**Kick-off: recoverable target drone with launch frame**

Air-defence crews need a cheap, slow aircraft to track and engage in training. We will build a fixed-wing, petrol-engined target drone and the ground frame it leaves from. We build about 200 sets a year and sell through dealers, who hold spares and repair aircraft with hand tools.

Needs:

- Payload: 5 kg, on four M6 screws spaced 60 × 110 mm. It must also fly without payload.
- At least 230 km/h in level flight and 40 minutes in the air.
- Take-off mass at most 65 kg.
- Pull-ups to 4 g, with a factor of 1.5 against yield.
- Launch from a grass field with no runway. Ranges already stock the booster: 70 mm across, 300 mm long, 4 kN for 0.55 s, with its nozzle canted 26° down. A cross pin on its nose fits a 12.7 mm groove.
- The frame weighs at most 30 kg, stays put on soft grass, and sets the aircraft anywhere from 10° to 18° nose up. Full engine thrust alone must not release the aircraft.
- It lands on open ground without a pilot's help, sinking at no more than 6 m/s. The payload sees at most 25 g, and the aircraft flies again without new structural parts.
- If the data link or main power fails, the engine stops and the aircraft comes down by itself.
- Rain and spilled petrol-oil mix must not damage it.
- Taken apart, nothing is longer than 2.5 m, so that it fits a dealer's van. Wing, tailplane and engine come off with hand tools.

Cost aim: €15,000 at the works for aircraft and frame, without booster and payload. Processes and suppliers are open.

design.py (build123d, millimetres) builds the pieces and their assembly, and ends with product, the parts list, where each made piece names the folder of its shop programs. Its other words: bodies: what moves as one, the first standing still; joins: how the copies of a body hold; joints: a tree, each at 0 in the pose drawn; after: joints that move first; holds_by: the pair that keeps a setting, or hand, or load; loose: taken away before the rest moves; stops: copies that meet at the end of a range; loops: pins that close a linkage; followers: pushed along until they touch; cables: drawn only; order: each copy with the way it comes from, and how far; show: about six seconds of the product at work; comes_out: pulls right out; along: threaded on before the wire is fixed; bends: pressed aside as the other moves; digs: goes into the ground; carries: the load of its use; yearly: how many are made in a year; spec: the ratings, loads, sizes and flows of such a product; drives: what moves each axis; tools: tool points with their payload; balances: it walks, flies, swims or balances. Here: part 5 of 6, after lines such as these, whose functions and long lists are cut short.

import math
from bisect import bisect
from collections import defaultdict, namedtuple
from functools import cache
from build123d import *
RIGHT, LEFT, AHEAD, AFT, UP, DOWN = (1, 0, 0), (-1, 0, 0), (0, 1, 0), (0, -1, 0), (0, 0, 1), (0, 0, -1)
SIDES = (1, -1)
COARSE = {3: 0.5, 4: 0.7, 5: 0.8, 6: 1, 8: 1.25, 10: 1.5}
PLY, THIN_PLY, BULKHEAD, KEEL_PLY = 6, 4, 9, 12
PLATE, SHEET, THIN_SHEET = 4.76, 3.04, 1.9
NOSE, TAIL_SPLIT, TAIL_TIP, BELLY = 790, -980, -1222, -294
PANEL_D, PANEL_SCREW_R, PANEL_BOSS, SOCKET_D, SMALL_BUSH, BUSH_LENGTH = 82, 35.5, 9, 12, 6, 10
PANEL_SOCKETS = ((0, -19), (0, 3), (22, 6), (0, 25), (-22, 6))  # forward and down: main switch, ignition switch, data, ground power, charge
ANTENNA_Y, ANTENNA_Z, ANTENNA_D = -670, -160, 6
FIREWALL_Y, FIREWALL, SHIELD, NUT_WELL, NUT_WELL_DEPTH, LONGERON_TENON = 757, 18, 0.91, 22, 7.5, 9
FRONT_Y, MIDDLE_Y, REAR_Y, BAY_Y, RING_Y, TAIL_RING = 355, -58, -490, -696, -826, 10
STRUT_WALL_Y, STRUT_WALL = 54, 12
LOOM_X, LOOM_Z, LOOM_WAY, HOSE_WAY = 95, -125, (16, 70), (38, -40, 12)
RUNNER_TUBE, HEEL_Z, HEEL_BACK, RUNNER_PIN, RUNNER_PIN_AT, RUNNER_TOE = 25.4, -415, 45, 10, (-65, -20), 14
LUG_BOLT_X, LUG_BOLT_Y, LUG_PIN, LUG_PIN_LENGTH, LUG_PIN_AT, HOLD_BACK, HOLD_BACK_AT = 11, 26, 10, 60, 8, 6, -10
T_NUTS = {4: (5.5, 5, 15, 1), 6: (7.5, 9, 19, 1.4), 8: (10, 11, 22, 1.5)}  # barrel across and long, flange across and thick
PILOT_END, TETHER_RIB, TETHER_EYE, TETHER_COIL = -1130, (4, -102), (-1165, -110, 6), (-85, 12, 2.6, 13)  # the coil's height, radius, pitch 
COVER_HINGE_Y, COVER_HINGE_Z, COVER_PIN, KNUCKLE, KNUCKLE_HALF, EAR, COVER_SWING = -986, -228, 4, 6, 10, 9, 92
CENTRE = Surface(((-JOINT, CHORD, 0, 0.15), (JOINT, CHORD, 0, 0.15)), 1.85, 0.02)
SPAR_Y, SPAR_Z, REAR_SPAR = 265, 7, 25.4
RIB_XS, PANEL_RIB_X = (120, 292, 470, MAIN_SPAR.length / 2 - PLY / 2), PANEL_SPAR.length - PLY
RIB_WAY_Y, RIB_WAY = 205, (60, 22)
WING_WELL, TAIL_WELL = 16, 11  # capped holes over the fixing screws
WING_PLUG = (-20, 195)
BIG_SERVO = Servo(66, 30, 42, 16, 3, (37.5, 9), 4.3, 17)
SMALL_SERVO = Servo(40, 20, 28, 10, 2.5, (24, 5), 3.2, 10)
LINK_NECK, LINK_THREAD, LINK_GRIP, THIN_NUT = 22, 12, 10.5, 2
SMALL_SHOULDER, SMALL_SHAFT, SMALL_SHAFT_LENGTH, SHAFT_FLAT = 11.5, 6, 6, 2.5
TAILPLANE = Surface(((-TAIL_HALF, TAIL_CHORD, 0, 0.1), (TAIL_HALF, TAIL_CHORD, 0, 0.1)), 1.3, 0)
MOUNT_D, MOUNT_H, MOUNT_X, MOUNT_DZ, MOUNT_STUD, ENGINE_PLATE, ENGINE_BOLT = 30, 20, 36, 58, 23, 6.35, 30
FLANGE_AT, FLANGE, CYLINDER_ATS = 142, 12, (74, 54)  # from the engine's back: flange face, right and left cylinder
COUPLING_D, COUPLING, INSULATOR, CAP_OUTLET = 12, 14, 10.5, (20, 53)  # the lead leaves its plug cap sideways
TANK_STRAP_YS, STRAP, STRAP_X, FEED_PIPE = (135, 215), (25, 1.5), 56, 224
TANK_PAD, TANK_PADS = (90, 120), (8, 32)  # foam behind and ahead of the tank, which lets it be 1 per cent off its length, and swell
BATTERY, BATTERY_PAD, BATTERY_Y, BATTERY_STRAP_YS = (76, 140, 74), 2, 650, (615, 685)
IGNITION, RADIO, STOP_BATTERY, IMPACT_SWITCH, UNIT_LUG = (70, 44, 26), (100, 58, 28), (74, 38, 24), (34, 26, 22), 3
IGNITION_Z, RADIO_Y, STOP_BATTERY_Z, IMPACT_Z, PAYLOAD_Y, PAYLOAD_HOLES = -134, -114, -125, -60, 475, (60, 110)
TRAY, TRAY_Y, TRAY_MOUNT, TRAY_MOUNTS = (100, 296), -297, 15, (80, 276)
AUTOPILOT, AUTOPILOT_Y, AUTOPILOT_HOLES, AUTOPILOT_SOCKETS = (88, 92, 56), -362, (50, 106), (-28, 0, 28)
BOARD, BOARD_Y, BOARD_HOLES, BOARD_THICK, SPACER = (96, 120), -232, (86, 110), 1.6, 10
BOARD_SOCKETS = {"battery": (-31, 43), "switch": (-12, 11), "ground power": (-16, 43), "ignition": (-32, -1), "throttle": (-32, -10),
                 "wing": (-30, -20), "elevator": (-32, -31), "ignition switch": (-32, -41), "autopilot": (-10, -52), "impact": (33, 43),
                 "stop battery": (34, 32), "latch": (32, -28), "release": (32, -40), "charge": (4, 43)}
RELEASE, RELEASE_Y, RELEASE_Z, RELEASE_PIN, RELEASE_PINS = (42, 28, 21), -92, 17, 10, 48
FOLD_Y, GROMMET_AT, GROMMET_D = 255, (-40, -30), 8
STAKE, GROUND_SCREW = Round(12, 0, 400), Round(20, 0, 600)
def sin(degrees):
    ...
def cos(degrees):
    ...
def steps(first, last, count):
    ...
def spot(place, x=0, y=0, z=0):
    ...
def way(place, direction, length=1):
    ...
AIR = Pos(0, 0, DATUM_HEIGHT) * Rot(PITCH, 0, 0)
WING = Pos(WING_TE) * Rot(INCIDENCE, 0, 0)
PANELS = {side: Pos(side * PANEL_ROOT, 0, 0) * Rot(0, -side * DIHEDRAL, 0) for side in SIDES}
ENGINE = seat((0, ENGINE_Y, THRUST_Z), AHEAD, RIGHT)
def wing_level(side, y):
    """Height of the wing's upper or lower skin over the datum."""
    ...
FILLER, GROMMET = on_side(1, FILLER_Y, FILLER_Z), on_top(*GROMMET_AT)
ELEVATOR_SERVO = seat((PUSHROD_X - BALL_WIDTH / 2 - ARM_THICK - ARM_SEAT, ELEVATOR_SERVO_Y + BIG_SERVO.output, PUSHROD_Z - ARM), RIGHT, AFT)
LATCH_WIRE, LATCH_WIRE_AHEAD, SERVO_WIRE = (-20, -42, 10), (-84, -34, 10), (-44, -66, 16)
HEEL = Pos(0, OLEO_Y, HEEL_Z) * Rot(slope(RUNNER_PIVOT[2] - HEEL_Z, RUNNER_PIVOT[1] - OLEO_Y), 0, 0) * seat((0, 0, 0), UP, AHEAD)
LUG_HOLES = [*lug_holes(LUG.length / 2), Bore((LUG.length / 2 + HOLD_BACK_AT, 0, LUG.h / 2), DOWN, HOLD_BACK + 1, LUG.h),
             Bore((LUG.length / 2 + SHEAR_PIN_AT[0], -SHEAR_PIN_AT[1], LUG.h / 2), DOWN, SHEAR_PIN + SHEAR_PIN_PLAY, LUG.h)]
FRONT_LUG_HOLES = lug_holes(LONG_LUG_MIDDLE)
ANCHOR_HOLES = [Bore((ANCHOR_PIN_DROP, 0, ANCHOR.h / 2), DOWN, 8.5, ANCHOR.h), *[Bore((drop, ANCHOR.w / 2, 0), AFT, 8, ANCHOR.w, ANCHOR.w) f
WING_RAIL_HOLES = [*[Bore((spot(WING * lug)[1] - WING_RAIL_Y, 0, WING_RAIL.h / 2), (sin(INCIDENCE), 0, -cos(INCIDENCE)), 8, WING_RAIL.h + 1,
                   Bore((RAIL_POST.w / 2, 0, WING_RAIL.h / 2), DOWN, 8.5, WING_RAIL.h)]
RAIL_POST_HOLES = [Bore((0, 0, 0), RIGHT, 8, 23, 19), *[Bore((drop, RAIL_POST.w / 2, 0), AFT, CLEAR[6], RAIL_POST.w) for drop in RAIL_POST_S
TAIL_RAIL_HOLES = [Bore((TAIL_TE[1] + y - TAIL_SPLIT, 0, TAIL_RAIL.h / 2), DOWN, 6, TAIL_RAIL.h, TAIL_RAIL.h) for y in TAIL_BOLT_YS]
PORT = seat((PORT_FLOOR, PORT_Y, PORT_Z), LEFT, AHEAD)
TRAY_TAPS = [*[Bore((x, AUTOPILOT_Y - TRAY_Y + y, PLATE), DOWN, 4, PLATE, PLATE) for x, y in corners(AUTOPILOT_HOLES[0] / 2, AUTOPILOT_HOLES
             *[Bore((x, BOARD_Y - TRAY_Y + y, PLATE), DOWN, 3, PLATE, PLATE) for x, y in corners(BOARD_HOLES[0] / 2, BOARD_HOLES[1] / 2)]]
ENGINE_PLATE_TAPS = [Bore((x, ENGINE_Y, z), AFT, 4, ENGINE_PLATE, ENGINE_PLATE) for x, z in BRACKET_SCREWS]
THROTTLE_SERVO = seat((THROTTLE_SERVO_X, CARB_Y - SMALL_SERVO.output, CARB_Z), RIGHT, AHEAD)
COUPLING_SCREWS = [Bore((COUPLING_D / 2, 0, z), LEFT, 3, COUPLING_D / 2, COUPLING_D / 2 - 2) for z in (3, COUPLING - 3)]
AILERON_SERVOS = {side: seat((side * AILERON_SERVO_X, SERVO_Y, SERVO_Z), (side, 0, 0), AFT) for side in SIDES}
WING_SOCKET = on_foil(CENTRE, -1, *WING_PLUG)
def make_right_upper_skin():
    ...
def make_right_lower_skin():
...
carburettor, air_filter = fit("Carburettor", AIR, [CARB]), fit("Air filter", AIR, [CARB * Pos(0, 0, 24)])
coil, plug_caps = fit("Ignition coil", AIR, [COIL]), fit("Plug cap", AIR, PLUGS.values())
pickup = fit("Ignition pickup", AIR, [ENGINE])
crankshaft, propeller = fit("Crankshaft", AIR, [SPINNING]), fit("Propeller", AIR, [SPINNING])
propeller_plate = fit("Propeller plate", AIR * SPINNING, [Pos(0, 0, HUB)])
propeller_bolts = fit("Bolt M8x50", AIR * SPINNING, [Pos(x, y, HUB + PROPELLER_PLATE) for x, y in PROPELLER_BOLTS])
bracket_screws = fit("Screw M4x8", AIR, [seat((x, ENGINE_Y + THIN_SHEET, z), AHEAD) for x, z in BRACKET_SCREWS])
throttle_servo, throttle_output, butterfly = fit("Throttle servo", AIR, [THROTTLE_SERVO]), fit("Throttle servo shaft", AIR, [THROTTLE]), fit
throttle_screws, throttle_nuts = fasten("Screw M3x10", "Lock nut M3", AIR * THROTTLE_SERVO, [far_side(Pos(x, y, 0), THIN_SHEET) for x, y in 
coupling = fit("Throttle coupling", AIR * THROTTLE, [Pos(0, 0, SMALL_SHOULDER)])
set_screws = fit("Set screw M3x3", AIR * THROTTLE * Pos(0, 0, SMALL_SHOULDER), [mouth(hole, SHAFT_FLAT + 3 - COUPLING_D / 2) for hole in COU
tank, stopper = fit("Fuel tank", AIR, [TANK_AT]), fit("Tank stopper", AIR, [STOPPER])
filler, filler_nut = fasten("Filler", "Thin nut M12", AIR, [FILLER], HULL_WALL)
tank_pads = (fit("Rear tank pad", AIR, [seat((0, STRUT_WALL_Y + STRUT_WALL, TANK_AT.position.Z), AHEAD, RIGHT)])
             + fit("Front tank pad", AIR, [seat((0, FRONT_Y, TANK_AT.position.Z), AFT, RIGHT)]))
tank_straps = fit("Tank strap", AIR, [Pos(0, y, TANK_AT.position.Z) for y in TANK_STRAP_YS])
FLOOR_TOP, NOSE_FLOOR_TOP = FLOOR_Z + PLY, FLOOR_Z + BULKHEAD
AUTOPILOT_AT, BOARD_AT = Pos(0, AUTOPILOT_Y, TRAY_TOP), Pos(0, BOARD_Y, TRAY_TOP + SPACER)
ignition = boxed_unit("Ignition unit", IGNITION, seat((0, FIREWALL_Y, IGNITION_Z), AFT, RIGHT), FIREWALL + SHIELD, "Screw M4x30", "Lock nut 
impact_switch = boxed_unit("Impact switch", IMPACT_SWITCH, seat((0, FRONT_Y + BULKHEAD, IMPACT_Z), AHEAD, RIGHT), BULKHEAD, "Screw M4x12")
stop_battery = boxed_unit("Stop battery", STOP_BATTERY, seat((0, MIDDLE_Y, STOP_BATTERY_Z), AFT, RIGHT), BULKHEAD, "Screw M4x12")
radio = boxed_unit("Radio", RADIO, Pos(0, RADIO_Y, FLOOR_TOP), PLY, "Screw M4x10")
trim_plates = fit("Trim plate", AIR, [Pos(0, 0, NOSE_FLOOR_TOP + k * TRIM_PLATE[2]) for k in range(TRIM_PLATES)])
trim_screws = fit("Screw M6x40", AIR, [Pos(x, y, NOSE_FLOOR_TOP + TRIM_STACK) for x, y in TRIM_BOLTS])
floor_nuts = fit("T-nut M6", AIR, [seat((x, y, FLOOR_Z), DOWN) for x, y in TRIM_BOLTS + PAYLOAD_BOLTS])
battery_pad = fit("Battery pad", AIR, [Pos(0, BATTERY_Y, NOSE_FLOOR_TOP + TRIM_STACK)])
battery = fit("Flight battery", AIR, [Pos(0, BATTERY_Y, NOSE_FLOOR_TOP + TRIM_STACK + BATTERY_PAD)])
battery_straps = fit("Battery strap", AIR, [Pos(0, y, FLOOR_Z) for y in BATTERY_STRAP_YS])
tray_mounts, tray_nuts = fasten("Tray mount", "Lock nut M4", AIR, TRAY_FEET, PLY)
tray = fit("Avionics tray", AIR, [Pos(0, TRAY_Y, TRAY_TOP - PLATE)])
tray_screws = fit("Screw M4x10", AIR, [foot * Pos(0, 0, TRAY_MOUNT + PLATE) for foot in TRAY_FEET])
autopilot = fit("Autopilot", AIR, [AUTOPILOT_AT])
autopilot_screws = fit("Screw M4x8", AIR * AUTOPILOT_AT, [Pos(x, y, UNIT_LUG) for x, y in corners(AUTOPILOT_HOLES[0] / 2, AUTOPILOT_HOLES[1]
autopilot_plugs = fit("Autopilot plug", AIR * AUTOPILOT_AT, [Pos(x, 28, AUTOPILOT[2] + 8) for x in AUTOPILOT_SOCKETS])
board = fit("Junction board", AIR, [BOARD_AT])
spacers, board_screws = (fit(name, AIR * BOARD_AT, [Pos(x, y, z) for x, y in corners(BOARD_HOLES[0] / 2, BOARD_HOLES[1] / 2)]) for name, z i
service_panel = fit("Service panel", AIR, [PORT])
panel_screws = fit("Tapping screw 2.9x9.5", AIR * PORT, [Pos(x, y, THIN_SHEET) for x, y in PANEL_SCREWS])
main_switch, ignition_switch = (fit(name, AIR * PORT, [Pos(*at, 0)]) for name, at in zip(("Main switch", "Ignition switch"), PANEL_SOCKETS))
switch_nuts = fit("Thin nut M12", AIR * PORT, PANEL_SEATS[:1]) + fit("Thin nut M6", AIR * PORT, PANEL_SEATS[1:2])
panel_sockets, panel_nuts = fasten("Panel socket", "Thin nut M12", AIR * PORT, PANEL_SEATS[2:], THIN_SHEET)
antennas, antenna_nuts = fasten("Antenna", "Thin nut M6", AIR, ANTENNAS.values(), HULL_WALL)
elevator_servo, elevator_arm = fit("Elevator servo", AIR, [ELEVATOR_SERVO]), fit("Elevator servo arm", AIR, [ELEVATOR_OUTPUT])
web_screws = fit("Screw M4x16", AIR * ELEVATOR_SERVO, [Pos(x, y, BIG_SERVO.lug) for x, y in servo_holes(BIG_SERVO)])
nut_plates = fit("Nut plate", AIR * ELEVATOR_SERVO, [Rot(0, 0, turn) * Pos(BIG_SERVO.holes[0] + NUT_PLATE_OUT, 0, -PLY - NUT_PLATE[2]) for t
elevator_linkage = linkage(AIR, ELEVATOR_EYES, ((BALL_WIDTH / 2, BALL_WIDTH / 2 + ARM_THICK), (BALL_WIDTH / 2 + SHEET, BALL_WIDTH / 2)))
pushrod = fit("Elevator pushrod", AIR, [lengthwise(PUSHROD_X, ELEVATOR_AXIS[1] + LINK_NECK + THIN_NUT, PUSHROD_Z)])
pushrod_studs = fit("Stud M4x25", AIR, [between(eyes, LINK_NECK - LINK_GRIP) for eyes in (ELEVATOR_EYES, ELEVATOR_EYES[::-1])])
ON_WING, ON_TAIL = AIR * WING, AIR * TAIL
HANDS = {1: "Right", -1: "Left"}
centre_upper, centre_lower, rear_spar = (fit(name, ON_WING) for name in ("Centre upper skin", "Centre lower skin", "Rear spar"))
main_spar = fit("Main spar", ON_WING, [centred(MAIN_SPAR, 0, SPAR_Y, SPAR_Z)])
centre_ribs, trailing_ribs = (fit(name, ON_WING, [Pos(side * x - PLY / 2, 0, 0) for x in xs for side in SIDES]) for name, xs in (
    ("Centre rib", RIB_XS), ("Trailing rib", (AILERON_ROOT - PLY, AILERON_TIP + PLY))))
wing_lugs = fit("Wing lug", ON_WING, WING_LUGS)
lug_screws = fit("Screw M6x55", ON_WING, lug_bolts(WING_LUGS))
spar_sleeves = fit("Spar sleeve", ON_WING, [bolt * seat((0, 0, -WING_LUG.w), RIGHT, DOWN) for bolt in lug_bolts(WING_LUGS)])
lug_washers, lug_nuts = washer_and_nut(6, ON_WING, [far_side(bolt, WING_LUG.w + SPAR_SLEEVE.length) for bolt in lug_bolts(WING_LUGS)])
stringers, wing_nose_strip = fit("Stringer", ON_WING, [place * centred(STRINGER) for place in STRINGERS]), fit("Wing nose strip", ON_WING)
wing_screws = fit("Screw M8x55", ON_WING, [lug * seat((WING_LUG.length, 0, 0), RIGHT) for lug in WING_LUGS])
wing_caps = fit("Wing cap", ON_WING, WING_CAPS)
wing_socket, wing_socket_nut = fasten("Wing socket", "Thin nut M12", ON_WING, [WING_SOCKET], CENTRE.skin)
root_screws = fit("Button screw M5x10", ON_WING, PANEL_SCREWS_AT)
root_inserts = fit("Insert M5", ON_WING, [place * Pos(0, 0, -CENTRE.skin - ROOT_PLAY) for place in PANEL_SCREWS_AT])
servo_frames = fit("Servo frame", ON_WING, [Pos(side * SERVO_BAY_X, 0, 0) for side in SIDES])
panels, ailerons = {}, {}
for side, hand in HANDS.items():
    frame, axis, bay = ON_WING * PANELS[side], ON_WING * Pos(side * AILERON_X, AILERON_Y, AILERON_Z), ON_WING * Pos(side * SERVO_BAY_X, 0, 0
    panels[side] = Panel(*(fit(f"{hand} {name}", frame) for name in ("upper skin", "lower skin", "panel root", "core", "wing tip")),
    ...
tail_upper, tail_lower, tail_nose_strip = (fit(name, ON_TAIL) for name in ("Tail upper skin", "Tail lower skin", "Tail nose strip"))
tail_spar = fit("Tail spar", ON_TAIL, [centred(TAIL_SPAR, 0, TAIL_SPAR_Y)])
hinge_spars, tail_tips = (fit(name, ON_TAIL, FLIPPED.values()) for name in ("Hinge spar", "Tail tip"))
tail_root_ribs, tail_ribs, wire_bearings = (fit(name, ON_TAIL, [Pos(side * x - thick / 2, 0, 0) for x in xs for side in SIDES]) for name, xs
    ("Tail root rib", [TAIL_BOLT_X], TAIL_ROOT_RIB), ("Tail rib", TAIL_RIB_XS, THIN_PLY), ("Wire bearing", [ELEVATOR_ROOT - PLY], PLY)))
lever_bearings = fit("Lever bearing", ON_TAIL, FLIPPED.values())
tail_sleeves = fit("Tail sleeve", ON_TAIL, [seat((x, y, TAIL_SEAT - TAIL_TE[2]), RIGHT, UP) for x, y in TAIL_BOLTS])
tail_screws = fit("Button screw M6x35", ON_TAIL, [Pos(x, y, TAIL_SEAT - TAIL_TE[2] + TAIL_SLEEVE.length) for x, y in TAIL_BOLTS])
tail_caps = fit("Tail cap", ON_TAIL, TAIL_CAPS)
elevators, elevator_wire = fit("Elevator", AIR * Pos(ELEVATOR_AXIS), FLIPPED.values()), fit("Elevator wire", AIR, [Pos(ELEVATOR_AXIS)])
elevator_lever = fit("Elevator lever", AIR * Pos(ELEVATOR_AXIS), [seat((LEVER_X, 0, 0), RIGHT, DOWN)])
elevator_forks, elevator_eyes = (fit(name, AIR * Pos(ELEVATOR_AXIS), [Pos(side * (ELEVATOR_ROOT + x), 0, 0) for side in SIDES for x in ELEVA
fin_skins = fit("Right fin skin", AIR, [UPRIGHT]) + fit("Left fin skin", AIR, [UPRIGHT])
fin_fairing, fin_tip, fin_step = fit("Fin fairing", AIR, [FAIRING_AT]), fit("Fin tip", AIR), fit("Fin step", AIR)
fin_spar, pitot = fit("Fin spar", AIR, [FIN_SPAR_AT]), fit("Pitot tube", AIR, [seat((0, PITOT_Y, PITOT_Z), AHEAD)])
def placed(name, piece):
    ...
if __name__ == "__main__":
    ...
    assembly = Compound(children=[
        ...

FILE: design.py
        *placed("Centre rib", make_centre_rib()),  # Centre rib
        *placed("Trailing rib", make_trailing_rib()),  # Trailing rib
        *placed("Wing lug", make_wing_lug()),  # Wing lug
        *placed("Spar sleeve", make_spar_sleeve()),  # Spar sleeve
        *placed("Stringer", make_stringer()),  # Stringer
        *placed("Wing nose strip", make_wing_nose_strip()),  # Wing nose strip
        *placed("Screw M6x55", make_screw("cap", 6, 55)),  # Screw M6x55
        *placed("Screw M8x55", make_screw("cap", 8, 55)),  # Screw M8x55
        *placed("Wing cap", make_cap(WING_WELL, CENTRE.skin)),  # Wing cap
        *placed("Wing socket", make_wing_socket()),  # Wing socket
        *placed("Button screw M5x10", make_screw("button", 5, 10)),  # Button screw M5x10
        *placed("Insert M5", make_ring(5, 6, -7, 0)),  # Insert M5
        *placed("Servo frame", make_servo_frame()),  # Servo frame
        *placed("Right upper skin", make_right_upper_skin()),  # Right upper skin
        *placed("Right lower skin", make_right_lower_skin()),  # Right lower skin
        *placed("Right panel root", make_right_panel_root()),  # Right panel root
        *placed("Right core", make_right_core()),  # Right core
        *placed("Right wing tip", make_right_wing_tip()),  # Right wing tip
        *placed("Panel spar", make_panel_spar()),  # Panel spar
        *placed("Panel rib", make_panel_rib()),  # Panel rib
        *placed("Joiner", make_joiner()),  # Joiner
        *placed("Aileron", make_aileron()),  # Aileron
        *placed("Horn", make_horn()),  # Horn
        *placed("Wood screw 3x12", make_wood_screw(3, 12)),  # Wood screw 3x12
        *placed("Hinge fork", make_hinge_fork()),  # Hinge fork
        *placed("Hinge eye", make_hinge_eye()),  # Hinge eye
        *placed("Right servo tray", make_right_servo_tray()),  # Right servo tray
        *placed("Aileron servo", make_servo_case(BIG_SERVO)),  # Aileron servo
        *placed("Aileron servo arm", make_servo_arm()),  # Aileron servo arm
        *placed("Tapping screw 3.5x13", make_screw("pan", 3.5, 13)),  # Tapping screw 3.5x13
        *placed("Aileron rod", make_ring(0, 4, -90, 0)),  # Aileron rod
        *placed("Left upper skin", make_left_upper_skin()),  # Left upper skin
        *placed("Left lower skin", make_left_lower_skin()),  # Left lower skin
        *placed("Left panel root", make_left_panel_root()),  # Left panel root
        *placed("Left core", make_left_core()),  # Left core
        *placed("Left wing tip", make_left_wing_tip()),  # Left wing tip
        *placed("Left servo tray", make_left_servo_tray()),  # Left servo tray
        *placed("Tail upper skin", make_tail_upper_skin()),  # Tail upper skin
        *placed("Tail lower skin", make_tail_lower_skin()),  # Tail lower skin
        *placed("Tail spar", make_tail_spar()),  # Tail spar
        *placed("Hinge spar", make_hinge_spar()),  # Hinge spar
        *placed("Tail nose strip", make_tail_nose_strip()),  # Tail nose strip
        *placed("Tail tip", make_tail_tip()),  # Tail tip
        *placed("Tail root rib", make_tail_root_rib()),  # Tail root rib
        *placed("Tail rib", make_tail_rib()),  # Tail rib
        *placed("Wire bearing", make_wire_bearing()),  # Wire bearing
        *placed("Lever bearing", make_lever_bearing()),  # Lever bearing
        *placed("Tail sleeve", make_tail_sleeve()),  # Tail sleeve
        *placed("Button screw M6x35", make_screw("button", 6, 35)),  # Button screw M6x35
        *placed("Tail cap", make_cap(TAIL_WELL, TAILPLANE.skin)),  # Tail cap
        *placed("Elevator", make_elevator()),  # Elevator
        *placed("Elevator wire", make_elevator_wire()),  # Elevator wire
        *placed("Elevator lever", make_elevator_lever()),  # Elevator lever
        *placed("Right fin skin", make_right_fin_skin()),  # Right fin skin
        *placed("Left fin skin", make_left_fin_skin()),  # Left fin skin
        *placed("Fin fairing", make_fin_fairing()),  # Fin fairing
        *placed("Fin tip", make_fin_tip()),  # Fin tip
        *placed("Fin step", make_fin_step()),  # Fin step
        *placed("Fin spar", make_fin_spar()),  # Fin spar
        *placed("Pitot tube", make_pitot_tube()),  # Pitot tube
    ])

# ================================================================ materials and bought parts
RED, WHITE, DARK, YELLOW = "#e01810 paint", "white paint", "black paint", "#d8c030 paint"
STEEL, ALLOY, SHEET_ALLOY = "mild steel S235", "aluminium 6061-T6", "aluminium 5052-H32"
MADE = {
    (STEEL, WHITE): ("Base cross", "Rear stub", "Side rail", "Tongue", "Outrigger", "Foot plate", "Foot lug", "Ramp lug", "Trestle block", "Strut", "Crossbar", "Rail", "Rung",
                     "Tie tube", "Brace", "Bridge", "Front fork", "Slot plate", "Shoe", "Arm beam", "Support arm", "Arm head", "Tie hanger", "Booster rest"),
    (STEEL, DARK): ("Trestle leg", "Rear fork", "Trim plate"),
    ("stainless steel 304", "stainless steel"): ("Fire shield", "Elevator wire", "Elevator lever", "Backing plate", "Anchor sleeve"),
    # All skins are of polyester sheet, which bears petrol and oil even where the paint is scraped off
    ("PET", RED): ("Right shell", "Left shell", "Nose hatch", "Rear hatch", "Centre upper skin", "Centre lower skin", "Right upper skin", "Right lower skin",
                   "Left upper skin", "Left lower skin", "Tail upper skin", "Tail lower skin", "Right fin skin", "Left fin skin"),
    ("PA12", RED): ("Tail ring", "Right servo tray", "Left servo tray", "Skid pad", "Tail cover", "Right panel root", "Left panel root", "Right wing tip", "Left wing tip",
                    "Tail tip", "Fin fairing", "Fin tip"),
    ("PA12", YELLOW): ("Port well",),
    ("PA12", "grey plastic"): ("Nose hatch frame", "Rear hatch frame", "Servo frame", "Fin step", "Keel pad", "Strut socket", "Lever bearing"),
    ("acetal (POM)", "black plastic"): ("Sole",),
    ("PA6", "grey plastic"): ("Bay liner",),
    ("plywood", "birch"): ("Firewall", "Front bulkhead", "Middle bulkhead", "Rear bulkhead", "Bay bulkhead", "Ring bulkhead", "Upper longeron", "Lower longeron", "Nose floor",
                           "Rear floor", "Tank floor", "Parachute deck", "Servo web", "Servo plate", "Centre rib", "Panel rib", "Tail root rib", "Tail rib",
                           "Nose keel", "Tail keel", "Strut bulkhead"),
    ("plywood", RED): ("Trailing rib", "Wire bearing"),
    ("ash", "ash"): ("Keel", "Tank keel"),
    ("ash", RED): ("Skid",),
    (ALLOY, DARK): ("Runner",),
    ("spruce", "spruce"): ("Stringer", "Wing nose strip", "Tail nose strip"),
    ("spruce", RED): ("Rear spar", "Hinge spar", "Aileron", "Elevator"),
    (ALLOY, "aluminium"): ("Launch lug", "Booster socket", "Spar sleeve", "Wing rail", "Tail rail", "Wing lug", "Main spar", "Panel spar", "Joiner", "Tail sleeve",
                           "Elevator pushrod", "Engine plate", "Propeller plate", "Throttle coupling", "Latch arm", "Avionics tray", "Nut plate", "Front lug", "Rail post"),
    (SHEET_ALLOY, "aluminium"): ("Throttle bracket",),
    (ALLOY, WHITE): ("Riser anchor",),
    ("aluminium 7075-T6", "aluminium"): ("Tail spar", "Fin spar"),
    (SHEET_ALLOY, YELLOW): ("Service panel",),
    ("HDPE", "white plastic"): ("Fuel tank",),
    ("foam", "white plastic"): ("Right core", "Left core"),
    ("FR4", "green plastic"): ("Junction board",)}
STANDARDS = {"Screw ": "ISO4762 ", "Button screw ": "ISO7380 ", "Bolt ": "ISO4017 ", "Set screw ": "ISO4026 ", "Tapping screw ": "TAPPING ", "Wood screw ": "WOOD ",
             "Lock nut ": "ISO10511 ", "Thin nut ": "ISO4035 ", "Washer ": "ISO7089 ", "Stud ": "ROD "}


def thread(male, d, start, end, pitch=None):
    return {"male": male, "d": d, "pitch": pitch or COARSE[d], "from": start, "to": end}


def tapped(holes):
    return [thread(False, hole.d, hole.at, tuple(Vector(hole.at) + Vector(hole.along) * hole.thread)) for hole in holes if hole.thread]


def bought(name, finish, material, grams, *threads):
    return {"bought": name, "finish": finish, "material": material, "grams": grams, **({"threads": threads} if threads else {})}


def stud_and_socket(d, high, stud, socket):
    return thread(True, d, (0, 0, 0), (0, 0, -stud)), thread(False, d, (0, 0, high), (0, 0, high - socket))


def bush(d, length):
    return thread(True, d, (0, 0, 0), (0, 0, -length), 1)


TWIN, BALL_LINK, PIN_HINGE = "two-stroke opposed twin petrol motor 275 cc 15 kW, with carburettor, ignition coil and Hall pickup", "ball link M4", "pin hinge 5 mm"
BIG_ACTUATOR, SMALL_ACTUATOR = "sealed servo 28 V 1.5 A, 4 N m, 8 N m peak", "sealed servo 28 V 0.5 A, 1 N m, 3 N m peak"
RECOVERY = "reefed recovery parachute 25 m2, crown pulled down by a centre line, in its bag, 5 kN opening load, with 0.75 m spring pilot chute, swivel and aramid strop"
SHOCK_ABSORBER, BLACK = "oleo shock absorber with flange and fork, 95 mm stroke, 12 kN, 970 J", "black plastic"
SERVO_SHAFT_THREAD = thread(False, 3, (0, 0, SMALL_SHOULDER + SMALL_SHAFT_LENGTH), (0, 0, SMALL_SHOULDER + SMALL_SHAFT_LENGTH - 7))
PIECES = {
    **{name: {"folder": name.lower().replace(" ", "_"), "material": material, "finish": finish} for (material, finish), names in MADE.items() for name in names},

    **{name: {"bought": name.replace(kind, norm)} for name in PLACES for kind, norm in STANDARDS.items() if name.startswith(kind)},
    "Thin nut M12": {"bought": "ISO4035 M12x1"}, "Insert M4": {"bought": "INSERT M4x6"}, "Insert M5": {"bought": "INSERT M5x7"}, "Insert M6": {"bought": "INSERT M6x8"},
    "Rest screw": {"bought": "ISO4017 M10x100", "finish": "blackened steel"}, "Runner pin": bought(f"coiled spring pin {RUNNER_PIN}x40", "stainless steel", "stainless steel", 15),
    "Button screw M5x10": {"bought": "ISO7380 M5x10", "finish": RED}, "Button screw M4x10": {"bought": "ISO7380 M4x10", "finish": RED},
    "Aileron rod": {"bought": "ROD M4x90"}, "Lug pin": {"bought": f"ISO2338 {LUG_PIN}x{LUG_PIN_LENGTH}"}, "Cover pin": {"bought": f"ISO2338 {COVER_PIN}x40"},
    **{f"T-nut M{d}": bought(f"four-pronged T-nut M{d}x{length}", "zinc steel", "steel", d - 2, thread(False, d, (0, 0, thick), (0, 0, -length))) for d, (_, length, _, thick) in T_NUTS.items()},
    "Spacer": bought("brass spacer M3x10, male and female", "brass", "brass", 2, *stud_and_socket(3, SPACER, 5, 7)),
    "Engine mount": bought("rubber mount 30x20 with two studs M8x23, NBR 70 Shore", "black rubber", "steel", 50,
                           thread(True, 8, (0, 0, 0), (0, 0, -MOUNT_STUD)), thread(True, 8, (0, 0, MOUNT_H), (0, 0, MOUNT_H + MOUNT_STUD))),
    "Tray mount": bought("rubber mount 15x15 M4, NBR 45 Shore, male and female", "black rubber", "steel", 7, *stud_and_socket(4, TRAY_MOUNT, 13, 7)),
    "Hold-back pin": bought("quick-release pin 6x55", "stainless steel", "stainless steel", 45),
    **{name: bought("nylon shear pin 3x55", "white plastic", "PA6", grams) for name, grams in (("Shear pin", 0.31), ("Shear pin end", 0.06))},
    # The grams of stakes and ground screws are those of what stands above the ground
    "Stake": bought("ground stake 12x400 with head", "zinc steel", "steel", 45), "Ground screw": bought("screw-in ground anchor 20x600", "blackened steel", "steel", 140),
    "Shock strut": bought(SHOCK_ABSORBER, "black anodised aluminium", "aluminium", 410), "Shock strut rod": bought(SHOCK_ABSORBER, "blackened steel", "steel", 550),
    **{f"{end} tank pad": bought(f"self-adhesive foam pad, closed-cell NBR {thick} mm", "black rubber", "foam", 1.5 * thick) for end, thick in zip(("Rear", "Front"), TANK_PADS)},
    "Engine": bought(TWIN, "aluminium", "aluminium", 5600, *tapped(ENGINE_TAPS)),
    "Crankshaft": bought(TWIN, "steel", "steel", 1900, *tapped(FLANGE_TAPS)),
    "Carburettor": bought(TWIN, "aluminium", "aluminium", 180),
    "Throttle shaft": bought(TWIN, "brass", "brass", 15),
    "Air filter": bought(TWIN, "white plastic", "PP", 70),
    "Ignition coil": bought(TWIN, BLACK, "PBT", 210),
    "Ignition pickup": bought(TWIN, BLACK, "PBT", 12),
    "Plug cap": bought("screened spark plug cap", "black rubber", "silicone", 25),
    "Firewall bush": bought("rubber grommet 12 x 9 x 19, FKM", "black rubber", "rubber FKM", 3),
    "Grommet": bought("rubber grommet 8 x 3 x 3, FKM", "black rubber", "rubber FKM", 1),
    "Propeller": bought("laminated wooden propeller 30x24", "#e0b020 paint", "maple", 430),
    **{f"{name} servo": bought(BIG_ACTUATOR, "black anodised aluminium", "aluminium", 290) for name in ("Aileron", "Elevator")},
    **{f"{name} servo arm": bought(BIG_ACTUATOR, "aluminium", "aluminium", 14) for name in ("Aileron", "Elevator")},
    **{f"{name} servo": bought(SMALL_ACTUATOR, "black anodised aluminium", "aluminium", 78) for name in ("Throttle", "Latch")},
    **{f"{name} servo shaft": bought(SMALL_ACTUATOR, "steel", "steel", 6, SERVO_SHAFT_THREAD) for name in ("Throttle", "Latch")},
    "Ball link": bought(BALL_LINK, "aluminium", "aluminium", 4, thread(False, 4, (LINK_NECK, 0, 0), (LINK_NECK - LINK_THREAD, 0, 0))),
    "Link ball": bought(BALL_LINK, "steel", "steel", 2),
    "Hinge fork": bought(PIN_HINGE, "white plastic", "PA6", 1), "Hinge eye": bought(PIN_HINGE, "white plastic", "PA6", 1),
    "Wing cap": bought(f"blanking plug {WING_WELL} mm", "#e01810 plastic", "silicone", 1), "Tail cap": bought(f"blanking plug {TAIL_WELL} mm", "#e01810 plastic", "silicone", 1),
    "Horn": bought("control horn 35 mm", "aluminium", "aluminium", 8),
    "Battery pad": bought("self-adhesive rubber pad, NBR 2 mm", "black rubber", "rubber", 26),
    "Flight battery": bought("lithium-ion battery 25.9 V 10 Ah, with balancing protection circuit and thermistor", "#20409a plastic", "PVC", 1500),
    "Stop battery": bought("lithium iron phosphate battery 19.2 V 0.5 Ah, with balancing protection circuit and thermistor", "#20409a plastic", "ABS", 130),
    "Autopilot": bought("autopilot 28 V 8 W, with inertial sensors, air data and satellite receiver", "grey anodised aluminium", "aluminium", 620,
                        *[thread(False, SOCKET_D, (x, 28, AUTOPILOT[2] + 8), (x, 28, AUTOPILOT[2]), 1) for x in AUTOPILOT_SOCKETS]),
    "Radio": bought("data link radio 28 V 10 W", "black anodised aluminium", "aluminium", 230),
    "Ignition unit": bought("capacitor discharge ignition unit 28 V 10 W", "aluminium", "aluminium", 170),
    "Impact switch": bought("impact switch 28 V 1 A", BLACK, "PBT", 35),
    "Autopilot plug": bought("keyed circular plug M12, 12 poles", "nickel", "brass", 14, bush(SOCKET_D, 7)),
    "Main switch": bought("locking two-pole toggle switch 28 V 10 A", "nickel", "brass", 50, bush(SOCKET_D, -BUSH_LENGTH)),
    "Ignition switch": bought("miniature locking toggle switch 28 V 5 A", "nickel", "brass", 8, bush(SMALL_BUSH, -BUSH_LENGTH)),
    "Panel socket": bought("keyed circular panel socket M12, 28 V 12 A", "nickel", "brass", 15, bush(SOCKET_D, 12)),
    "Wing socket": bought("keyed circular panel socket M12 with elbow plug, 28 V 4 A", BLACK, "brass", 30, bush(SOCKET_D, 12)),
    "Antenna": bought("whip antenna 900 MHz", "white plastic", "ABS", 12, bush(ANTENNA_D, 10)),
    "Pitot tube": bought("pitot tube 7 mm", RED, "aluminium", 5),
    "Tank stopper": bought("expanding tank stopper 32 mm for petrol, with pickup hose, filter and three nipples", "black rubber", "rubber NBR", 45),
    "Filler": bought("self-sealing fuel coupling M12", "nickel", "brass", 25, bush(SOCKET_D, 17)),
    **{f"{name} hatch gasket": bought("foam sealing cord EPDM 2.5 mm", "black rubber", "foam", 3) for name in ("Nose", "Rear")},
    "Tank strap": bought("webbing strap 25 mm with buckle, 0.9 m", "black fabric", "fabric", 35),
    "Battery strap": bought("webbing strap 25 mm with buckle, 0.5 m", "black fabric", "fabric", 22),
    "Bridle": {**bought("two-legged parachute bridle, nylon webbing 50 mm, 22 kN, with three sewn eyes", "white fabric", "fabric", 170), "flexible": True},
    "Riser": {**bought("parachute riser, nylon webbing 50 mm in two plies, 22 kN, with two sewn eyes", "white fabric", "fabric", 230), "flexible": True},
    "Canopy release": bought("electric parachute release 28 V 1 A, 10 kN", "#4a9a58 paint", "aluminium", 130),
    "Parachute": bought(RECOVERY, "#e06010 fabric", "fabric", 1970),  # 5.4 m/s at 58 kg
    "Pilot chute": bought(RECOVERY, "#e06010 fabric", "fabric", 180)}
for name, holes in {"Tongue": TONGUE_HOLES, "Launch lug": LUG_HOLES, "Front lug": FRONT_LUG_HOLES, "Riser anchor": ANCHOR_HOLES, "Wing rail": WING_RAIL_HOLES,
                    "Rail post": RAIL_POST_HOLES, "Tail rail": TAIL_RAIL_HOLES, "Avionics tray": TRAY_TAPS, "Booster rest": REST_HOLES,
                    "Engine plate": ENGINE_PLATE_TAPS, "Throttle coupling": COUPLING_SCREWS, "Elevator pushrod": PUSHROD_HOLES}.items():
    PIECES[name]["threads"] = tapped(holes)


# ================================================================ order of assembly
def put(copies, frame, direction, travel=60, **how):
    return [{"put": list(copies), "from": way(frame, direction), "travel": travel, **how}]


def each(copies, frame, direction, travel=60):
    return [step for copy in copies for step in put([copy], frame, direction, travel)]


def sideways(copies, frame, travel=60):
    """Right and left copies in turn, each from its own side."""
    return [step for k, copy in enumerate(copies) for step in put([copy], frame, (RIGHT, LEFT)[k % 2], travel)]


def driven(*lists, travel=70):
    """Screws, nuts and the like, each along its own axis."""
    batches = defaultdict(list)
    for k, copies in enumerate(lists):
        for copy in copies:
            batches[k, *(round(v, 3) for v in way(PLACE_OF[copy], UP))].append(copy)
    return [step for copies in batches.values() for step in put(copies, PLACE_OF[copies[0]], UP, travel)]


def on_t_nuts(unit, screws, nuts):
    return driven(nuts, unit, screws)


def first(copies):
    return [{"put": list(copies)}]


def laid(copies, how):
    return [{"put": list(copies), "in_place": how}]


def built(name, steps, frame=None, direction=None, travel=60, **how):
    """A group that is built aside and then brought in."""
    return [{"group": name, "steps": steps}, *(put(["@" + name], frame, direction, travel, **how) if frame else [{"put": ["@" + name], **how}])]


def members(steps):
    return [copy for step in steps for copy in (members(step["steps"]) if "steps" in step else step["put"]) if copy[0] != "@"]


def rod_steps(rod, parts, frame, studs=()):
    """Lock nuts and ball links go on both ends of a rod that lies along y."""
    steps = first(rod)
    for k, direction in enumerate((AHEAD, AFT)):
        along = way(PLACE_OF[parts.locks[k]], DOWN)
        steps += [step for copies in (studs[k:k + 1], [parts.locks[k]], [parts.links[k], parts.balls[k]]) if copies for step in put(copies, HERE, along, 40)]
    return steps


BASE_STEPS = (first(base_cross) + sideways(side_rails, HERE) + put(rear_stubs, HERE, AFT) + put(tongues, HERE, AHEAD, 80) + put(ramp_lugs, HERE, UP)
              + [step for k, side in enumerate(SIDES) for step in built(f"{HANDS[side].lower()} outrigger", first([outriggers[k]]) + put([foot_plates[k]], HERE, UP)
                                                                       + put(foot_lugs[2 * k:2 * k + 2], HERE, UP), KINKS[side], AHEAD, 120)] + driven(outrigger_screws)
              + put(ground_screws, HERE, UP, GROUND_SCREW.length + 20) + put(stakes, HERE, UP, STAKE.length + 20))
TRESTLE_STEPS = first(crossbar) + sideways(struts, TRESTLE) + put(foot_blocks, TRESTLE, DOWN) + put(legs, TRESTLE, UP) + put(outer_blocks + inner_blocks, TRESTLE, UP)
RAMP_STEPS = (first(rails[:1]) + put(rungs, AIR, LEFT) + put(rails[1:], AIR, LEFT) + put(braces, AIR, UP) + put(bridge, AIR, UP) + put(rear_forks, AIR, UP)
              + put(booster_rest, AIR, AFT) + built("rest", first(rest_screw) + put(rest_nut, AIR, DOWN, 110), AIR, UP, 110)
              + built("tie", first(tie) + sideways(tie_hangers, AIR), AIR, DOWN) + driven(tie_screws, tie_nuts)
              + put(slot_plates, AIR, DOWN) + built("front support", built("fork head", first(arm_head) + sideways(front_forks, AIR)) + put(support_arms, AIR * ARM_PLANE, DOWN)
                                                    + put(arm_beam, AIR * ARM_PLANE, DOWN) + sideways(shoes, AIR), AIR, UP))

PORT_STEPS = first(service_panel) + driven(panel_sockets, panel_nuts) + put(main_switch + ignition_switch, AIR, RIGHT) + driven(switch_nuts)
FUSELAGE_STEPS = (
    built("middle wall", first(middle_bulkhead) + on_t_nuts(*stop_battery) + put(anchors[1:], AIR, AHEAD) + driven(backing_plates[1:], rear_anchor_screws))
    + built("socket", first(strut_socket) + driven(oleo_inserts), AIR, AHEAD)
    + built("strut wall", first(strut_bulkhead) + driven(post_nuts) + put(rail_posts, AIR, AFT) + driven(post_screws, tank_pads[:1]), AIR, AHEAD)
    + built("tank bed", first(tank_keel) + put(tank_floor, AIR, UP), AIR, AHEAD)
    + built("front wall", first(front_bulkhead) + on_t_nuts(*impact_switch) + driven(tank_pads[1:]), AIR, AHEAD)
    + built("keel", first(keel) + driven(keel_nuts), AIR, DOWN) + built("rear wall", first(rear_bulkhead) + driven(plate_nuts), AIR, AFT)
    + built("elevator drive", first(servo_web) + put(servo_plate, AIR, AHEAD) + put(elevator_servo + elevator_arm, AIR, RIGHT) + put(nut_plates, AIR, LEFT) + driven(web_screws), AIR, AHEAD, 240) + driven(plate_screws)
    + put(bay_bulkhead, AIR, AFT) + sideways(lower_longerons, AIR)
    + built("battery floor", first(nose_floor) + driven(floor_nuts) + each(trim_plates, AIR, UP) + driven(trim_screws) + each(battery_pad + battery, AIR, UP)
            + laid(battery_straps, "tied"), path=[way(AIR, UP, 10), way(AIR, AHEAD, 420)])
    + built("avionics floor", first(rear_floor) + on_t_nuts(*radio)
            + driven(tray_mounts, tray_nuts, tray, tray_screws, autopilot, autopilot_screws, autopilot_plugs, spacers, board, board_screws),
            path=[way(AIR, UP, 20), way(AIR, RIGHT, 260)])
    + sideways(upper_longerons, AIR) + put(nose_keel, AIR, DOWN)
    + built("firewall", first(firewall) + put(fire_shield, AIR, AHEAD) + driven(firewall_bushes, *ignition, mounts, mount_washers, mount_nuts) + put(anchors[:1], AIR, AFT)
            + driven(backing_plates[:1], front_anchor_screws), AIR, AHEAD)
    + put(deck, AIR, AFT) + put(fin_step, AIR, UP) + put(ring_bulkhead, AIR, AFT, 180) + put(bay_liner, AIR, AFT, 300) + put(tail_keel, AIR, DOWN) + put(tail_rails, AIR, AFT)
    + built("latch ring", first(tail_ring) + put(cover_pin, AIR, RIGHT) + put(latch_servo + latch_shaft, AIR, AFT) + driven(latch_servo_screws, latch_arm, latch_washer, latch_screw), AIR, AFT)
    + built("pushrod", rod_steps(pushrod, elevator_linkage, AIR, pushrod_studs), AIR, AFT, 450) + driven(elevator_linkage.screws[:1], elevator_linkage.nuts[:1])
    + built("right half", first(right_shell) + driven(antennas[:1], antenna_nuts[:1], filler, filler_nut, travel=40), AIR, RIGHT, 160)
    + [step for k, name in enumerate(("nose", "rear")) for step in built(f"{name} hatch seat", first([hatch_frames[k]]) + driven(hatch_inserts[6 * k:6 * k + 6]), AIR, LEFT, 220)]
    + built("keel pad", first(keel_pad) + driven(pad_nuts), AIR, LEFT, 160)
    + built("left half", first(left_shell) + built("service port", first(port_well) + built("panel", PORT_STEPS, AIR, LEFT) + driven(panel_screws), AIR, RIGHT, 130)
            + driven(antennas[1:], antenna_nuts[1:], grommet, travel=30), AIR, LEFT, 160)
    + built("tank", first(tank) + put(stopper, AIR, UP, FEED_PIPE + 20), AIR, UP, 290) + laid(tank_straps, "tied")
    + [{"put": wing_rails, "path": [way(AIR, AFT, 42), way(AIR, UP, 80)]}] + driven(rail_screws)
    + built("skid", first(skid) + driven(aim_nut), AIR, DOWN) + put(skid_pad, AIR, DOWN) + driven(skid_screws)
    + [step for k, name in enumerate(("front", "rear")) for step in built(f"{name} lug", first([launch_lugs[k]]) + put([lug_pins[k]], AIR, RIGHT) + driven([lug_locks[k]]), AIR, DOWN)]
    + put(booster_socket, AIR, DOWN) + driven(belly_screws, socket_screws) + built("aiming screw", first(aim_screw) + put(aim_lock, AIR, UP), AIR, DOWN)
    + put(oleo + oleo_rod, AIR, DOWN, 220) + driven(oleo_screws)
    + built("landing skid", built("wearing shoe", first(sole) + driven(sole_inserts)) + put(runner, AIR * HEEL, UP) + driven(sole_screws), AIR, DOWN)
    + put(runner_pin, AIR, RIGHT) + driven(heel_screw, heel_nut))

FIN_STEPS = (first(fin_spar) + put(fin_fairing, AIR * FIN_SPAR_AT, LEFT, 200) + put(fin_tip, AIR * FIN_SPAR_AT, RIGHT, 120) + sideways(fin_skins, AIR) + driven(pitot))
ENGINE_STEPS = (first(engine + crankshaft + carburettor + butterfly + air_filter + coil + pickup) + driven(plug_caps) + put(engine_plate, AIR, AFT) + driven(engine_screws)
                + put(coupling, AIR, LEFT, 30)
                + built("throttle drive", first(throttle_bracket) + put(throttle_servo + throttle_output, AIR, RIGHT) + driven(throttle_screws, throttle_nuts), AIR, LEFT)
                + driven(bracket_screws, set_screws, travel=20))
TAIL_STEPS = (first(tail_spar) + sideways(tail_root_ribs + tail_ribs, ON_TAIL, 620) + put(hinge_spars, ON_TAIL, AFT) + put(tail_nose_strip, ON_TAIL, AHEAD) + put(tail_sleeves, ON_TAIL, DOWN)
              + built("elevator crank", first(elevator_wire) + put(elevator_lever, ON_TAIL, DOWN), ON_TAIL, AFT) + put(wire_bearings, ON_TAIL, AFT)
              + put(lever_bearings[:1], ON_TAIL, UP) + put(lever_bearings[1:], ON_TAIL, DOWN) + put(tail_lower, ON_TAIL, DOWN) + put(tail_upper, ON_TAIL, UP) + sideways(tail_tips, ON_TAIL)
              + [step for k, hand in enumerate(("right", "left")) for step in built(
                  f"{hand} elevator half", first([elevators[k]]) + [step for j in range(3 * k, 3 * k + 3) for step in put([elevator_forks[j], elevator_eyes[j]], ON_TAIL, AHEAD)], ON_TAIL, AFT)])
WING_STEPS = (first(main_spar) + sideways(centre_ribs, ON_WING, 620) + put(spar_sleeves[:4], ON_WING, AHEAD) + put(wing_lugs[:2], ON_WING, AHEAD) + driven(lug_screws[:4], lug_washers[:4], lug_nuts[:4])
              + built("rear beam", first(rear_spar) + put(spar_sleeves[4:], ON_WING, AHEAD) + put(wing_lugs[2:], ON_WING, AHEAD) + driven(lug_screws[4:], lug_washers[4:], lug_nuts[4:]), ON_WING, AFT)
              + put(trailing_ribs, ON_WING, AFT) + driven(stringers) + put(wing_nose_strip, ON_WING, AHEAD)
              + built("wing floor", first(centre_lower) + put(servo_frames, ON_WING, UP) + driven(wing_socket, wing_socket_nut), ON_WING, DOWN, 90) + put(centre_upper, ON_WING, UP))
PANEL_STEPS = []
for k, (side, hand) in enumerate(HANDS.items()):
    hand, panel, flap, frame = hand.lower(), panels[side], ailerons[side], ON_WING * PANELS[side]
    WING_STEPS += (
        built(f"{hand} flap", first(flap.flap) + [step for pair in zip(flap.forks, flap.eyes) for step in put(pair, ON_WING, AHEAD)] + put(flap.horn, ON_WING, DOWN) + driven(flap.horn_screws), ON_WING, AFT, 90)
        + built(f"{hand} aileron drive", first(flap.tray) + put(flap.servo + flap.arm, ON_WING, UP) + driven(flap.servo_screws, travel=25), ON_WING, DOWN) + driven(flap.tray_screws)
        + built(f"{hand} aileron link", rod_steps(flap.rod, flap.linkage, ON_WING), ON_WING, DOWN) + driven(flap.linkage.screws, flap.linkage.nuts, travel=30))
    PANEL_STEPS += built(f"{hand} panel", first(panel.root) + driven(root_inserts[3 * k:3 * k + 3]) + put(panel.spar, frame, (side, 0, 0)) + put(panel.joiner, frame, (-side, 0, 0), 200)
                         + put(panel.core, frame, DOWN) + put(panel.rib, frame, (side, 0, 0)) + put(panel.lower, frame, DOWN) + put(panel.tip, frame, UP) + put(panel.upper, frame, UP),
                         ON_WING, (side, 0, 0), 200)
AIRCRAFT_STEPS = (
    FUSELAGE_STEPS + built("fin", FIN_STEPS, AIR * FIN_SPAR_AT, RIGHT, 120)
    + built("power plant", ENGINE_STEPS, AIR, AHEAD) + driven(engine_washers, engine_nuts, propeller, propeller_plate, propeller_bolts, travel=140)
    + put(parachute + pilot_chute, AIR, AFT, 460)
    + built("tailplane", TAIL_STEPS, path=[way(AIR, UP, 5.5), way(AIR, AFT, 300)]) + driven(tail_screws, tail_caps, elevator_linkage.screws[1:], elevator_linkage.nuts[1:], travel=45)
    + built("centre section", WING_STEPS, ON_WING, UP, 90) + driven(wing_screws, wing_caps) + PANEL_STEPS + driven(root_screws)
    + built("cover", first(tail_cover) + driven(catch_insert), AIR, AFT, 300, turn={"at": spot(AIR, 0, COVER_HINGE_Y, COVER_HINGE_Z), "axis": RIGHT, "angle": 90}) + driven(catch)
    + put(gaskets, AIR, UP) + put(hatches, AIR, UP) + driven(hatch_fixings)
    + put(anchor_sleeves + release, AIR, UP) + driven(clevis_screws, clevis_nuts) + laid(bridle, "threaded") + laid(riser, "threaded"))
ORDER = (BASE_STEPS + built("trestle", TRESTLE_STEPS, TRESTLE, UP) + driven(foot_bolts, foot_nuts, travel=90)
         + built("ramp", RAMP_STEPS, HERE, UP, 120) + driven(ramp_bolts, ramp_nuts, clamp_bolts, clamp_nuts, travel=110)
         + built("aircraft", AIRCRAFT_STEPS, AIR, LAUNCH, 600) + driven(hold_back) + put(shear_pin + shear_pin_ends, AIR, RIGHT))


# ================================================================ joins
def all_to(how, copies, others):
    return [[a, b, how] for a in copies for b in others]


def in_pairs(how, copies, others):
    """The shorter list is gone through again; lists run right, left, right, left."""
    count = max(len(copies), len(others))
    return [[copies[k % len(copies)], others[k % len(others)], how] for k in range(count)]


shells, longerons, centre_skins, tail_skins = right_shell + left_shell, upper_longerons + lower_longerons, centre_upper + centre_lower, tail_upper + tail_lower
slotted_bulkheads = front_bulkhead + strut_bulkhead + middle_bulkhead + rear_bulkhead + bay_bulkhead
# Among the press fits, the brass inserts are knurled and melted in, and the tank stopper is spread by its own screw
# Screws in tapped metal go in with threadlocker, and the propeller bolts are wired in pairs; neither is drawn
# Bridle and riser are stuck flat on the skin with breakaway tape, which the opening canopy peels off
JOINS = [
    *all_to("weld", base_cross, side_rails), *all_to("weld", rear_stubs[:1], ramp_lugs[:2]), *all_to("weld", rear_stubs[1:], ramp_lugs[2:]),
    *in_pairs("weld", side_rails, rear_stubs + tongues), *in_pairs("weld", outriggers, foot_plates),
    *all_to("weld", foot_plates[:1], foot_lugs[:2]), *all_to("weld", foot_plates[1:], foot_lugs[2:]),
    *in_pairs("weld", struts, foot_blocks + outer_blocks), *all_to("weld", crossbar, struts + legs), *in_pairs("weld", legs, inner_blocks),
    *all_to("weld", rails, rungs + bridge), *in_pairs("weld", rails, braces + slot_plates + shoes), *all_to("weld", rungs[2:], braces + booster_rest),
    *all_to("weld", tie, tie_hangers), *all_to("weld", bridge, rear_forks), *in_pairs("rests", ground_screws, rear_stubs), *in_pairs("rests", stakes, foot_plates),
    *in_pairs("press", rear_forks, shear_pin_ends),
    *all_to("weld", arm_beam, shoes + support_arms), *all_to("weld", arm_head, support_arms + front_forks), *in_pairs("weld", elevator_wire, elevator_lever),
    *in_pairs("glue", right_shell, left_shell), *all_to("glue", shells, slotted_bulkheads + firewall + ring_bulkhead + tail_ring + hatch_frames + fin_fairing),
    *all_to("glue", shells, keel + tank_keel + keel_pad + nose_keel + tail_keel + strut_socket),
    *in_pairs("glue", shells, longerons), *all_to("glue", longerons, slotted_bulkheads + firewall), *all_to("glue", lower_longerons, nose_floor + rear_floor),
    *all_to("glue", front_bulkhead + strut_bulkhead, tank_floor + tank_keel), *all_to("glue", keel, middle_bulkhead + rear_bulkhead),
    *in_pairs("glue", servo_web, servo_plate), *all_to("glue", deck, bay_bulkhead + ring_bulkhead + tail_ring + fin_step),
    *in_pairs("glue", tank_keel, tank_floor), *all_to("glue", strut_socket, strut_bulkhead + middle_bulkhead), *in_pairs("glue", strut_bulkhead + front_bulkhead, tank_pads),
    *all_to("glue", nose_keel, front_bulkhead + firewall + nose_floor + keel_pad), *all_to("glue", tail_keel, bay_bulkhead + ring_bulkhead),
    *all_to("press", strut_socket, oleo_inserts), *all_to("press", sole, sole_inserts), *in_pairs("press", runner, runner_pin),
    *all_to("press", strut_bulkhead, post_nuts), *in_pairs("press", skid, aim_nut),
    *all_to("glue", bay_liner, bay_bulkhead + ring_bulkhead + tail_ring), *in_pairs("glue", tail_ring, cover_pin),
    *in_pairs("glue", bridle + riser, centre_upper + hatches[1:]), *in_pairs("press", left_shell, grommet), *all_to("press", nose_floor, floor_nuts),
    *all_to("glue", tail_rails, ring_bulkhead + tail_ring), *in_pairs("glue", left_shell, port_well), *in_pairs("glue", hatch_frames, gaskets),
    *all_to("press", keel, keel_nuts), *all_to("press", keel_pad, pad_nuts), *in_pairs("press", launch_lugs, lug_pins), *in_pairs("press", tank, stopper),
    *all_to("press", rear_bulkhead, plate_nuts), *all_to("press", front_bulkhead, impact_switch[2]), *all_to("press", middle_bulkhead, stop_battery[2]),
    *all_to("press", rear_floor, radio[2]), *all_to("press", engine, plug_caps), *all_to("press", firewall, firewall_bushes),
    *all_to("press", hatch_frames[:1], hatch_inserts[:6]), *all_to("press", hatch_frames[1:], hatch_inserts[6:]),
    *in_pairs("press", tail_cover, catch_insert), *all_to("press", centre_upper, wing_caps), *all_to("press", tail_upper, tail_caps),
    *all_to("tie", tank_straps, tank + tank_floor), *all_to("tie", battery_straps, battery + nose_floor), *in_pairs("glue", battery, battery_pad),
    *all_to("glue", fin_spar, fin_step + fin_fairing + fin_tip), *all_to("glue", fin_skins, fin_fairing + fin_tip), *in_pairs("glue", fin_skins[:1], fin_skins[1:]), *in_pairs("glue", fin_tip, pitot),
    *in_pairs("glue", centre_upper, centre_lower), *all_to("glue", centre_skins, centre_ribs + trailing_ribs + rear_spar), *all_to("glue", main_spar, centre_ribs),
    *all_to("glue", rear_spar, centre_ribs + trailing_ribs), *all_to("glue", centre_lower, servo_frames),
    *all_to("glue", stringers + wing_nose_strip, centre_upper + centre_ribs), *in_pairs("glue", wing_nose_strip, centre_lower),
    *all_to("glue", main_spar, spar_sleeves[:4]), *all_to("glue", rear_spar, spar_sleeves[4:]), *all_to("glue", tail_nose_strip, tail_skins + tail_root_ribs + tail_ribs),
    *in_pairs("glue", tail_upper, tail_lower), *all_to("glue", tail_skins, tail_root_ribs + tail_ribs + hinge_spars + wire_bearings + tail_tips),
    *all_to("glue", tail_spar, tail_root_ribs + tail_ribs + tail_tips), *in_pairs("glue", hinge_spars, tail_ribs + wire_bearings), *in_pairs("glue", tail_root_ribs, tail_sleeves),
    *all_to("glue", elevator_wire, elevators), *in_pairs("glue", lever_bearings, tail_skins), *all_to("glue", lever_bearings, hinge_spars + tail_root_ribs),
    *in_pairs("glue", lever_bearings[:1], lever_bearings[1:]),
    *[join for k in (0, 1) for join in (*all_to("glue", [hinge_spars[k]], elevator_forks[3 * k:3 * k + 3]), *all_to("glue", [elevators[k]], elevator_eyes[3 * k:3 * k + 3]))]]
for k, side in enumerate(SIDES):
    panel, flap = panels[side], ailerons[side]
    JOINS += [*in_pairs("glue", panel.upper, panel.lower), *all_to("glue", panel.upper + panel.lower, panel.root + panel.core + panel.rib + panel.tip),
              *all_to("glue", panel.spar, panel.root + panel.core + panel.rib + panel.joiner), *all_to("press", panel.root, root_inserts[3 * k:3 * k + 3]),
              *all_to("glue", rear_spar, flap.forks), *all_to("glue", flap.flap, flap.eyes + flap.horn)]

def lead(d, points, finish="black rubber", frame=AIR, bodies=()):
    """A smooth run through the points; bodies: what carries each, if not the airframe."""
    places = [Vector(spot(frame, *point)) for point in points]
    steps_on = [(b - a).normalized() for a, b in zip(places, places[1:])]
    headings = [steps_on[0], *((a + b).normalized() for a, b in zip(steps_on, steps_on[1:])), steps_on[-1]]
    return {"d": d, "finish": finish, "through": [[body, tuple(place), tuple(heading)] for body, place, heading in zip(bodies or ["airframe"] * len(places), places, headings)]}


def to_board(socket, came_x, came_y, high=34):
    """The last points of a lead that comes down on its socket from the side given."""
    x, y = BOARD_SOCKETS[socket]
    return [spot(BOARD_AT, x + came_x, y + came_y, high), spot(BOARD_AT, x, y, 18), spot(BOARD_AT, x, y, 8)]


def in_loom(z):
    """Along the left wall, past tank and strut, through three bulkheads."""
    return [(-LOOM_X, y, z) for y in (FRONT_Y + 25, FRONT_Y - 15, STRUT_WALL_Y, MIDDLE_Y + 25, MIDDLE_Y - 15)]


def from_plug(k):
    return [spot(AUTOPILOT_AT, AUTOPILOT_SOCKETS[k], 28, AUTOPILOT[2] + z) for z in (26, 34)]


def from_panel(k, depth=14 - THIN_SHEET):
    return [spot(PORT, *PANEL_SOCKETS[k], -z) for z in (depth, depth + 6)]


def to_plug(side):
    return [spot(PLUGS[side], 0, CAP_OUTLET[0] + out, CAP_OUTLET[1]) for out in (6, 0)]


def tether():
    """From the pilot chute's crown, through its coils in the cover's tip, to the eye in the rib."""
    level, radius, pitch, turns = TETHER_COIL
    coils = [(radius * sin(360 * t), PILOT_END - 5 - pitch * t, level + radius * cos(360 * t)) for t in steps(0, turns + 0.25, 8 * turns + 2)]
    return [(-radius, PILOT_END, level), *coils, (10, TETHER_EYE[0] - 2, TETHER_EYE[1] + 8), (4, *TETHER_EYE[:2]), (0, *TETHER_EYE[:2])]


def through_firewall(x, z):
    return [(x, FIREWALL_Y + y, z) for y in (34, 22, -1, -8)]


RED_LEAD, CLEAR_HOSE, FUEL_HOSE = "red plastic", "white plastic", "#d8c030 rubber"
# Main rail: flight battery, 25.9 V, or ground power, 28 V, 9 A peak, each through a 10 A fuse on the junction board. They meet ahead of the main switch,
#   which turns off both. Ground power comes in through a diode; above 22 V it shuts two transistors that stand back to back in the battery's lead,
#   so that no current flows into or out of the pack. A bleed resistor takes that diode's leakage in flight.
#   The rail feeds the autopilot (0.3 A), the radio (0.4 A, through the autopilot), two aileron servos and the elevator servo (1.5 A each) and the throttle servo (0.5 A).
#   The servos have their drivers inside; the autopilot's pulses reach them through the board's sockets, no two of which take the same plug.
#   The ignition unit (0.4 A) has its plus through the watchdog's transistor and the ignition switch, which stops the engine by hand.
#   The Hall pickup times it, and it gives the engine's speed to the autopilot.
# Stop rail: main rail or stop battery, 19.2 V, 1.5 A, through two diodes. It feeds the latch servo (0.5 A), the canopy release (1 A) and the 5 V regulator,
#   which all work down to 16 V. The stop battery lies below the flight battery's 21 V when that is flat, so it gives nothing while the main rail stands.
# Charging: a socket of its own in the service port reaches each pack through a fuse and a diode (4 A and 0.25 A), and carries both thermistors to the charger.
#   The autopilot reads the main rail and the stop battery through two dividers, and sends both voltages down.
# 5 V rail: regulator, 20 mA, for the watchdog. The autopilot ends its heartbeat after 5 s without the data link. On command, or when the autopilot's heartbeat stops, the watchdog cuts the ignition and opens the latch;
#   the impact switch then frees the canopy. The release's lead is sewn along the bridle's rear leg, fold and all, and so pays out with it.
# Each lead is drawn as one bundle of its cores, without its crimped plug and the ties that hold it every 100 mm
CABLES = [
    lead(6, [(-20, BATTERY_Y - BATTERY[1] / 2, -125), (-20, 565, -125), (-78, 450, -148), *in_loom(-152), (-78, -130, -132), *to_board("battery", -14, 14)], RED_LEAD),
    lead(4, [*[(-IGNITION[0] / 2 - x, 742, IGNITION_Z - 14) for x in (0, 7)], (-58, 715, -142), (-78, 560, -136), *in_loom(-140), (-80, -170, -122), *to_board("ignition", -14, 6, 30)]),
    lead(3, [spot(THROTTLE_SERVO, -8, 0, -SMALL_SERVO.below), spot(THROTTLE_SERVO, -8, 0, -SMALL_SERVO.below - 5), (-88, 824, -24), (-76, 812, -70), *through_firewall(-64, -87),
             (-74, 700, -104), (-84, 560, -122), *in_loom(-128), (-84, -180, -112), *to_board("throttle", -14, 4, 30)]),
    lead(3, [(0, FRONT_Y + BULKHEAD + IMPACT_SWITCH[2], IMPACT_Z), (0, 394, IMPACT_Z), (-30, 420, -76), (-82, 412, -110), *in_loom(-116), (-60, -130, -100), (0, -168, -102), *to_board("impact", -12, 6)]),
    lead(3, [(-28, 736, IGNITION_Z + IGNITION[1] / 2), (-29, 736, -98), (-38, 730, -84), (-54, 734, -82), *through_firewall(-60, -83)[::-1], (-52, 830, -60), (-44, 874, -50),
             spot(COIL, -32, 0, 20), spot(COIL, -22, 0, 20)]),
    lead(2.5, [(-29, 746, IGNITION_Z + IGNITION[1] / 2), (-31, 744, -102), (-44, 738, -91), (-56, 740, -88), *through_firewall(-60.5, -87.5)[::-1], (-52, 826, -66), (-42, 880, -62),
               *[spot(ENGINE, -x, -35, FLANGE_AT - FLANGE - 10) for x in (18, 7)]]),
    lead(7, [spot(COIL, -34, 0, 50), spot(COIL, -50, 0, 50), (-100, 872, 2), (-152, 852, 16), (-177, 852, -8), (-181, 856, -30), *to_plug(-1)]),
    lead(7, [spot(COIL, 34, 0, 50), spot(COIL, 50, 0, 50), (84, 864, 20), (116, 850, 44), (148, 850, 47), (174, 850, 28), (184, 858, -4), (184, 872, -30), *to_plug(1)]),
    lead(3.5, [(20, MIDDLE_Y - STOP_BATTERY[2], STOP_BATTERY_Z), (20, -96, STOP_BATTERY_Z), (38, -160, -104), *to_board("stop battery", 8, 12)], RED_LEAD),
    lead(5, [spot(WING * WING_SOCKET, 0, 24, 12), spot(WING * WING_SOCKET, 0, 34, 12), (-26, 60, -37), (-34, 20, -52), (-48, -20, -80), (-50, -75, -88), (-48, -200, -90), *to_board("wing", -8, 16, 44)]),
    *[lead(3, [spot(WING_SOCKET, side * 2, 0, -12), spot(WING_SOCKET, side * 2, 0, -17), (WING_PLUG[0] + side * 18, 198, SPAR_Z + 4), (side * RIB_XS[0], RIB_WAY_Y, SPAR_Z), (side * RIB_XS[1], RIB_WAY_Y, SPAR_Z),
               *[spot(AILERON_SERVOS[side], -8, 0, -BIG_SERVO.below - z) for z in (8, 0)]], frame=ON_WING) for side in SIDES],
    lead(4, [*[spot(ELEVATOR_SERVO, -BIG_SERVO.length / 2 - x, 0, -32) for x in (0, 10)], *[(SERVO_WIRE[0], y, SERVO_WIRE[1]) for y in (REAR_Y - 10, REAR_Y + 32)], (-58, -380, -80), (-54, -305, -100), *to_board("elevator", -10, -10)]),
    lead(3, [*[(LATCH_WIRE[0], y, LATCH_WIRE[1]) for y in (TAIL_SPLIT + SMALL_SERVO.below, RING_Y - 10, RING_Y + 20, BAY_Y - 10, BAY_Y + 16)], (-62, -610, -34),
             *[(LATCH_WIRE_AHEAD[0], y, LATCH_WIRE_AHEAD[1]) for y in (REAR_Y - 20, REAR_Y + 5, REAR_Y + 32)], (-30, -430, -48), (36, -400, -62), (54, -330, -84), *to_board("latch", 10, -14)]),
    lead(3, [*[(-RELEASE[0] / 2 - x, RELEASE_Y, RELEASE_Z) for x in (0, 6)], (-40, -72, 22), (-40, -30, 27), *[(x, y, wing_level(1, y) + z) for x, y, z in (
                 (-37, 60, 6), (-41, 130, 5), (-41, 200, 4), (-41, FOLD_Y - 10, 3), (-50, FOLD_Y, 2.5), (-59, FOLD_Y - 10, 2.5), (-48, 190, 2.5), (-45, 130, 3), (-42, 60, 3.5))],
             (-41, -5, 19), *[spot(GROMMET, z=z) for z in (10, 4, -6, -12)], (-42, -32, -62), (-46, -53, -77), (-36, -110, -80), (40, -220, -84), *to_board("release", 10, 14, 40)]),
    lead(5, [*from_plug(0), (-22, -318, -56), (-14, -296, -64), *to_board("autopilot", 0, -1, 50)]),
    lead(4, [*from_plug(1), (0, -318, -54), (4, -200, -74), (0, RADIO_Y - 16, -116), *[(0, RADIO_Y, FLOOR_TOP + RADIO[2] + z) for z in (12, 0)]]),
    lead(4, [*from_plug(2), (28, -350, -56), (24, -420, -84), (-16, -465, -116), (-24, -500, -124), (-48, -519, -130), *from_panel(2)[::-1]]),
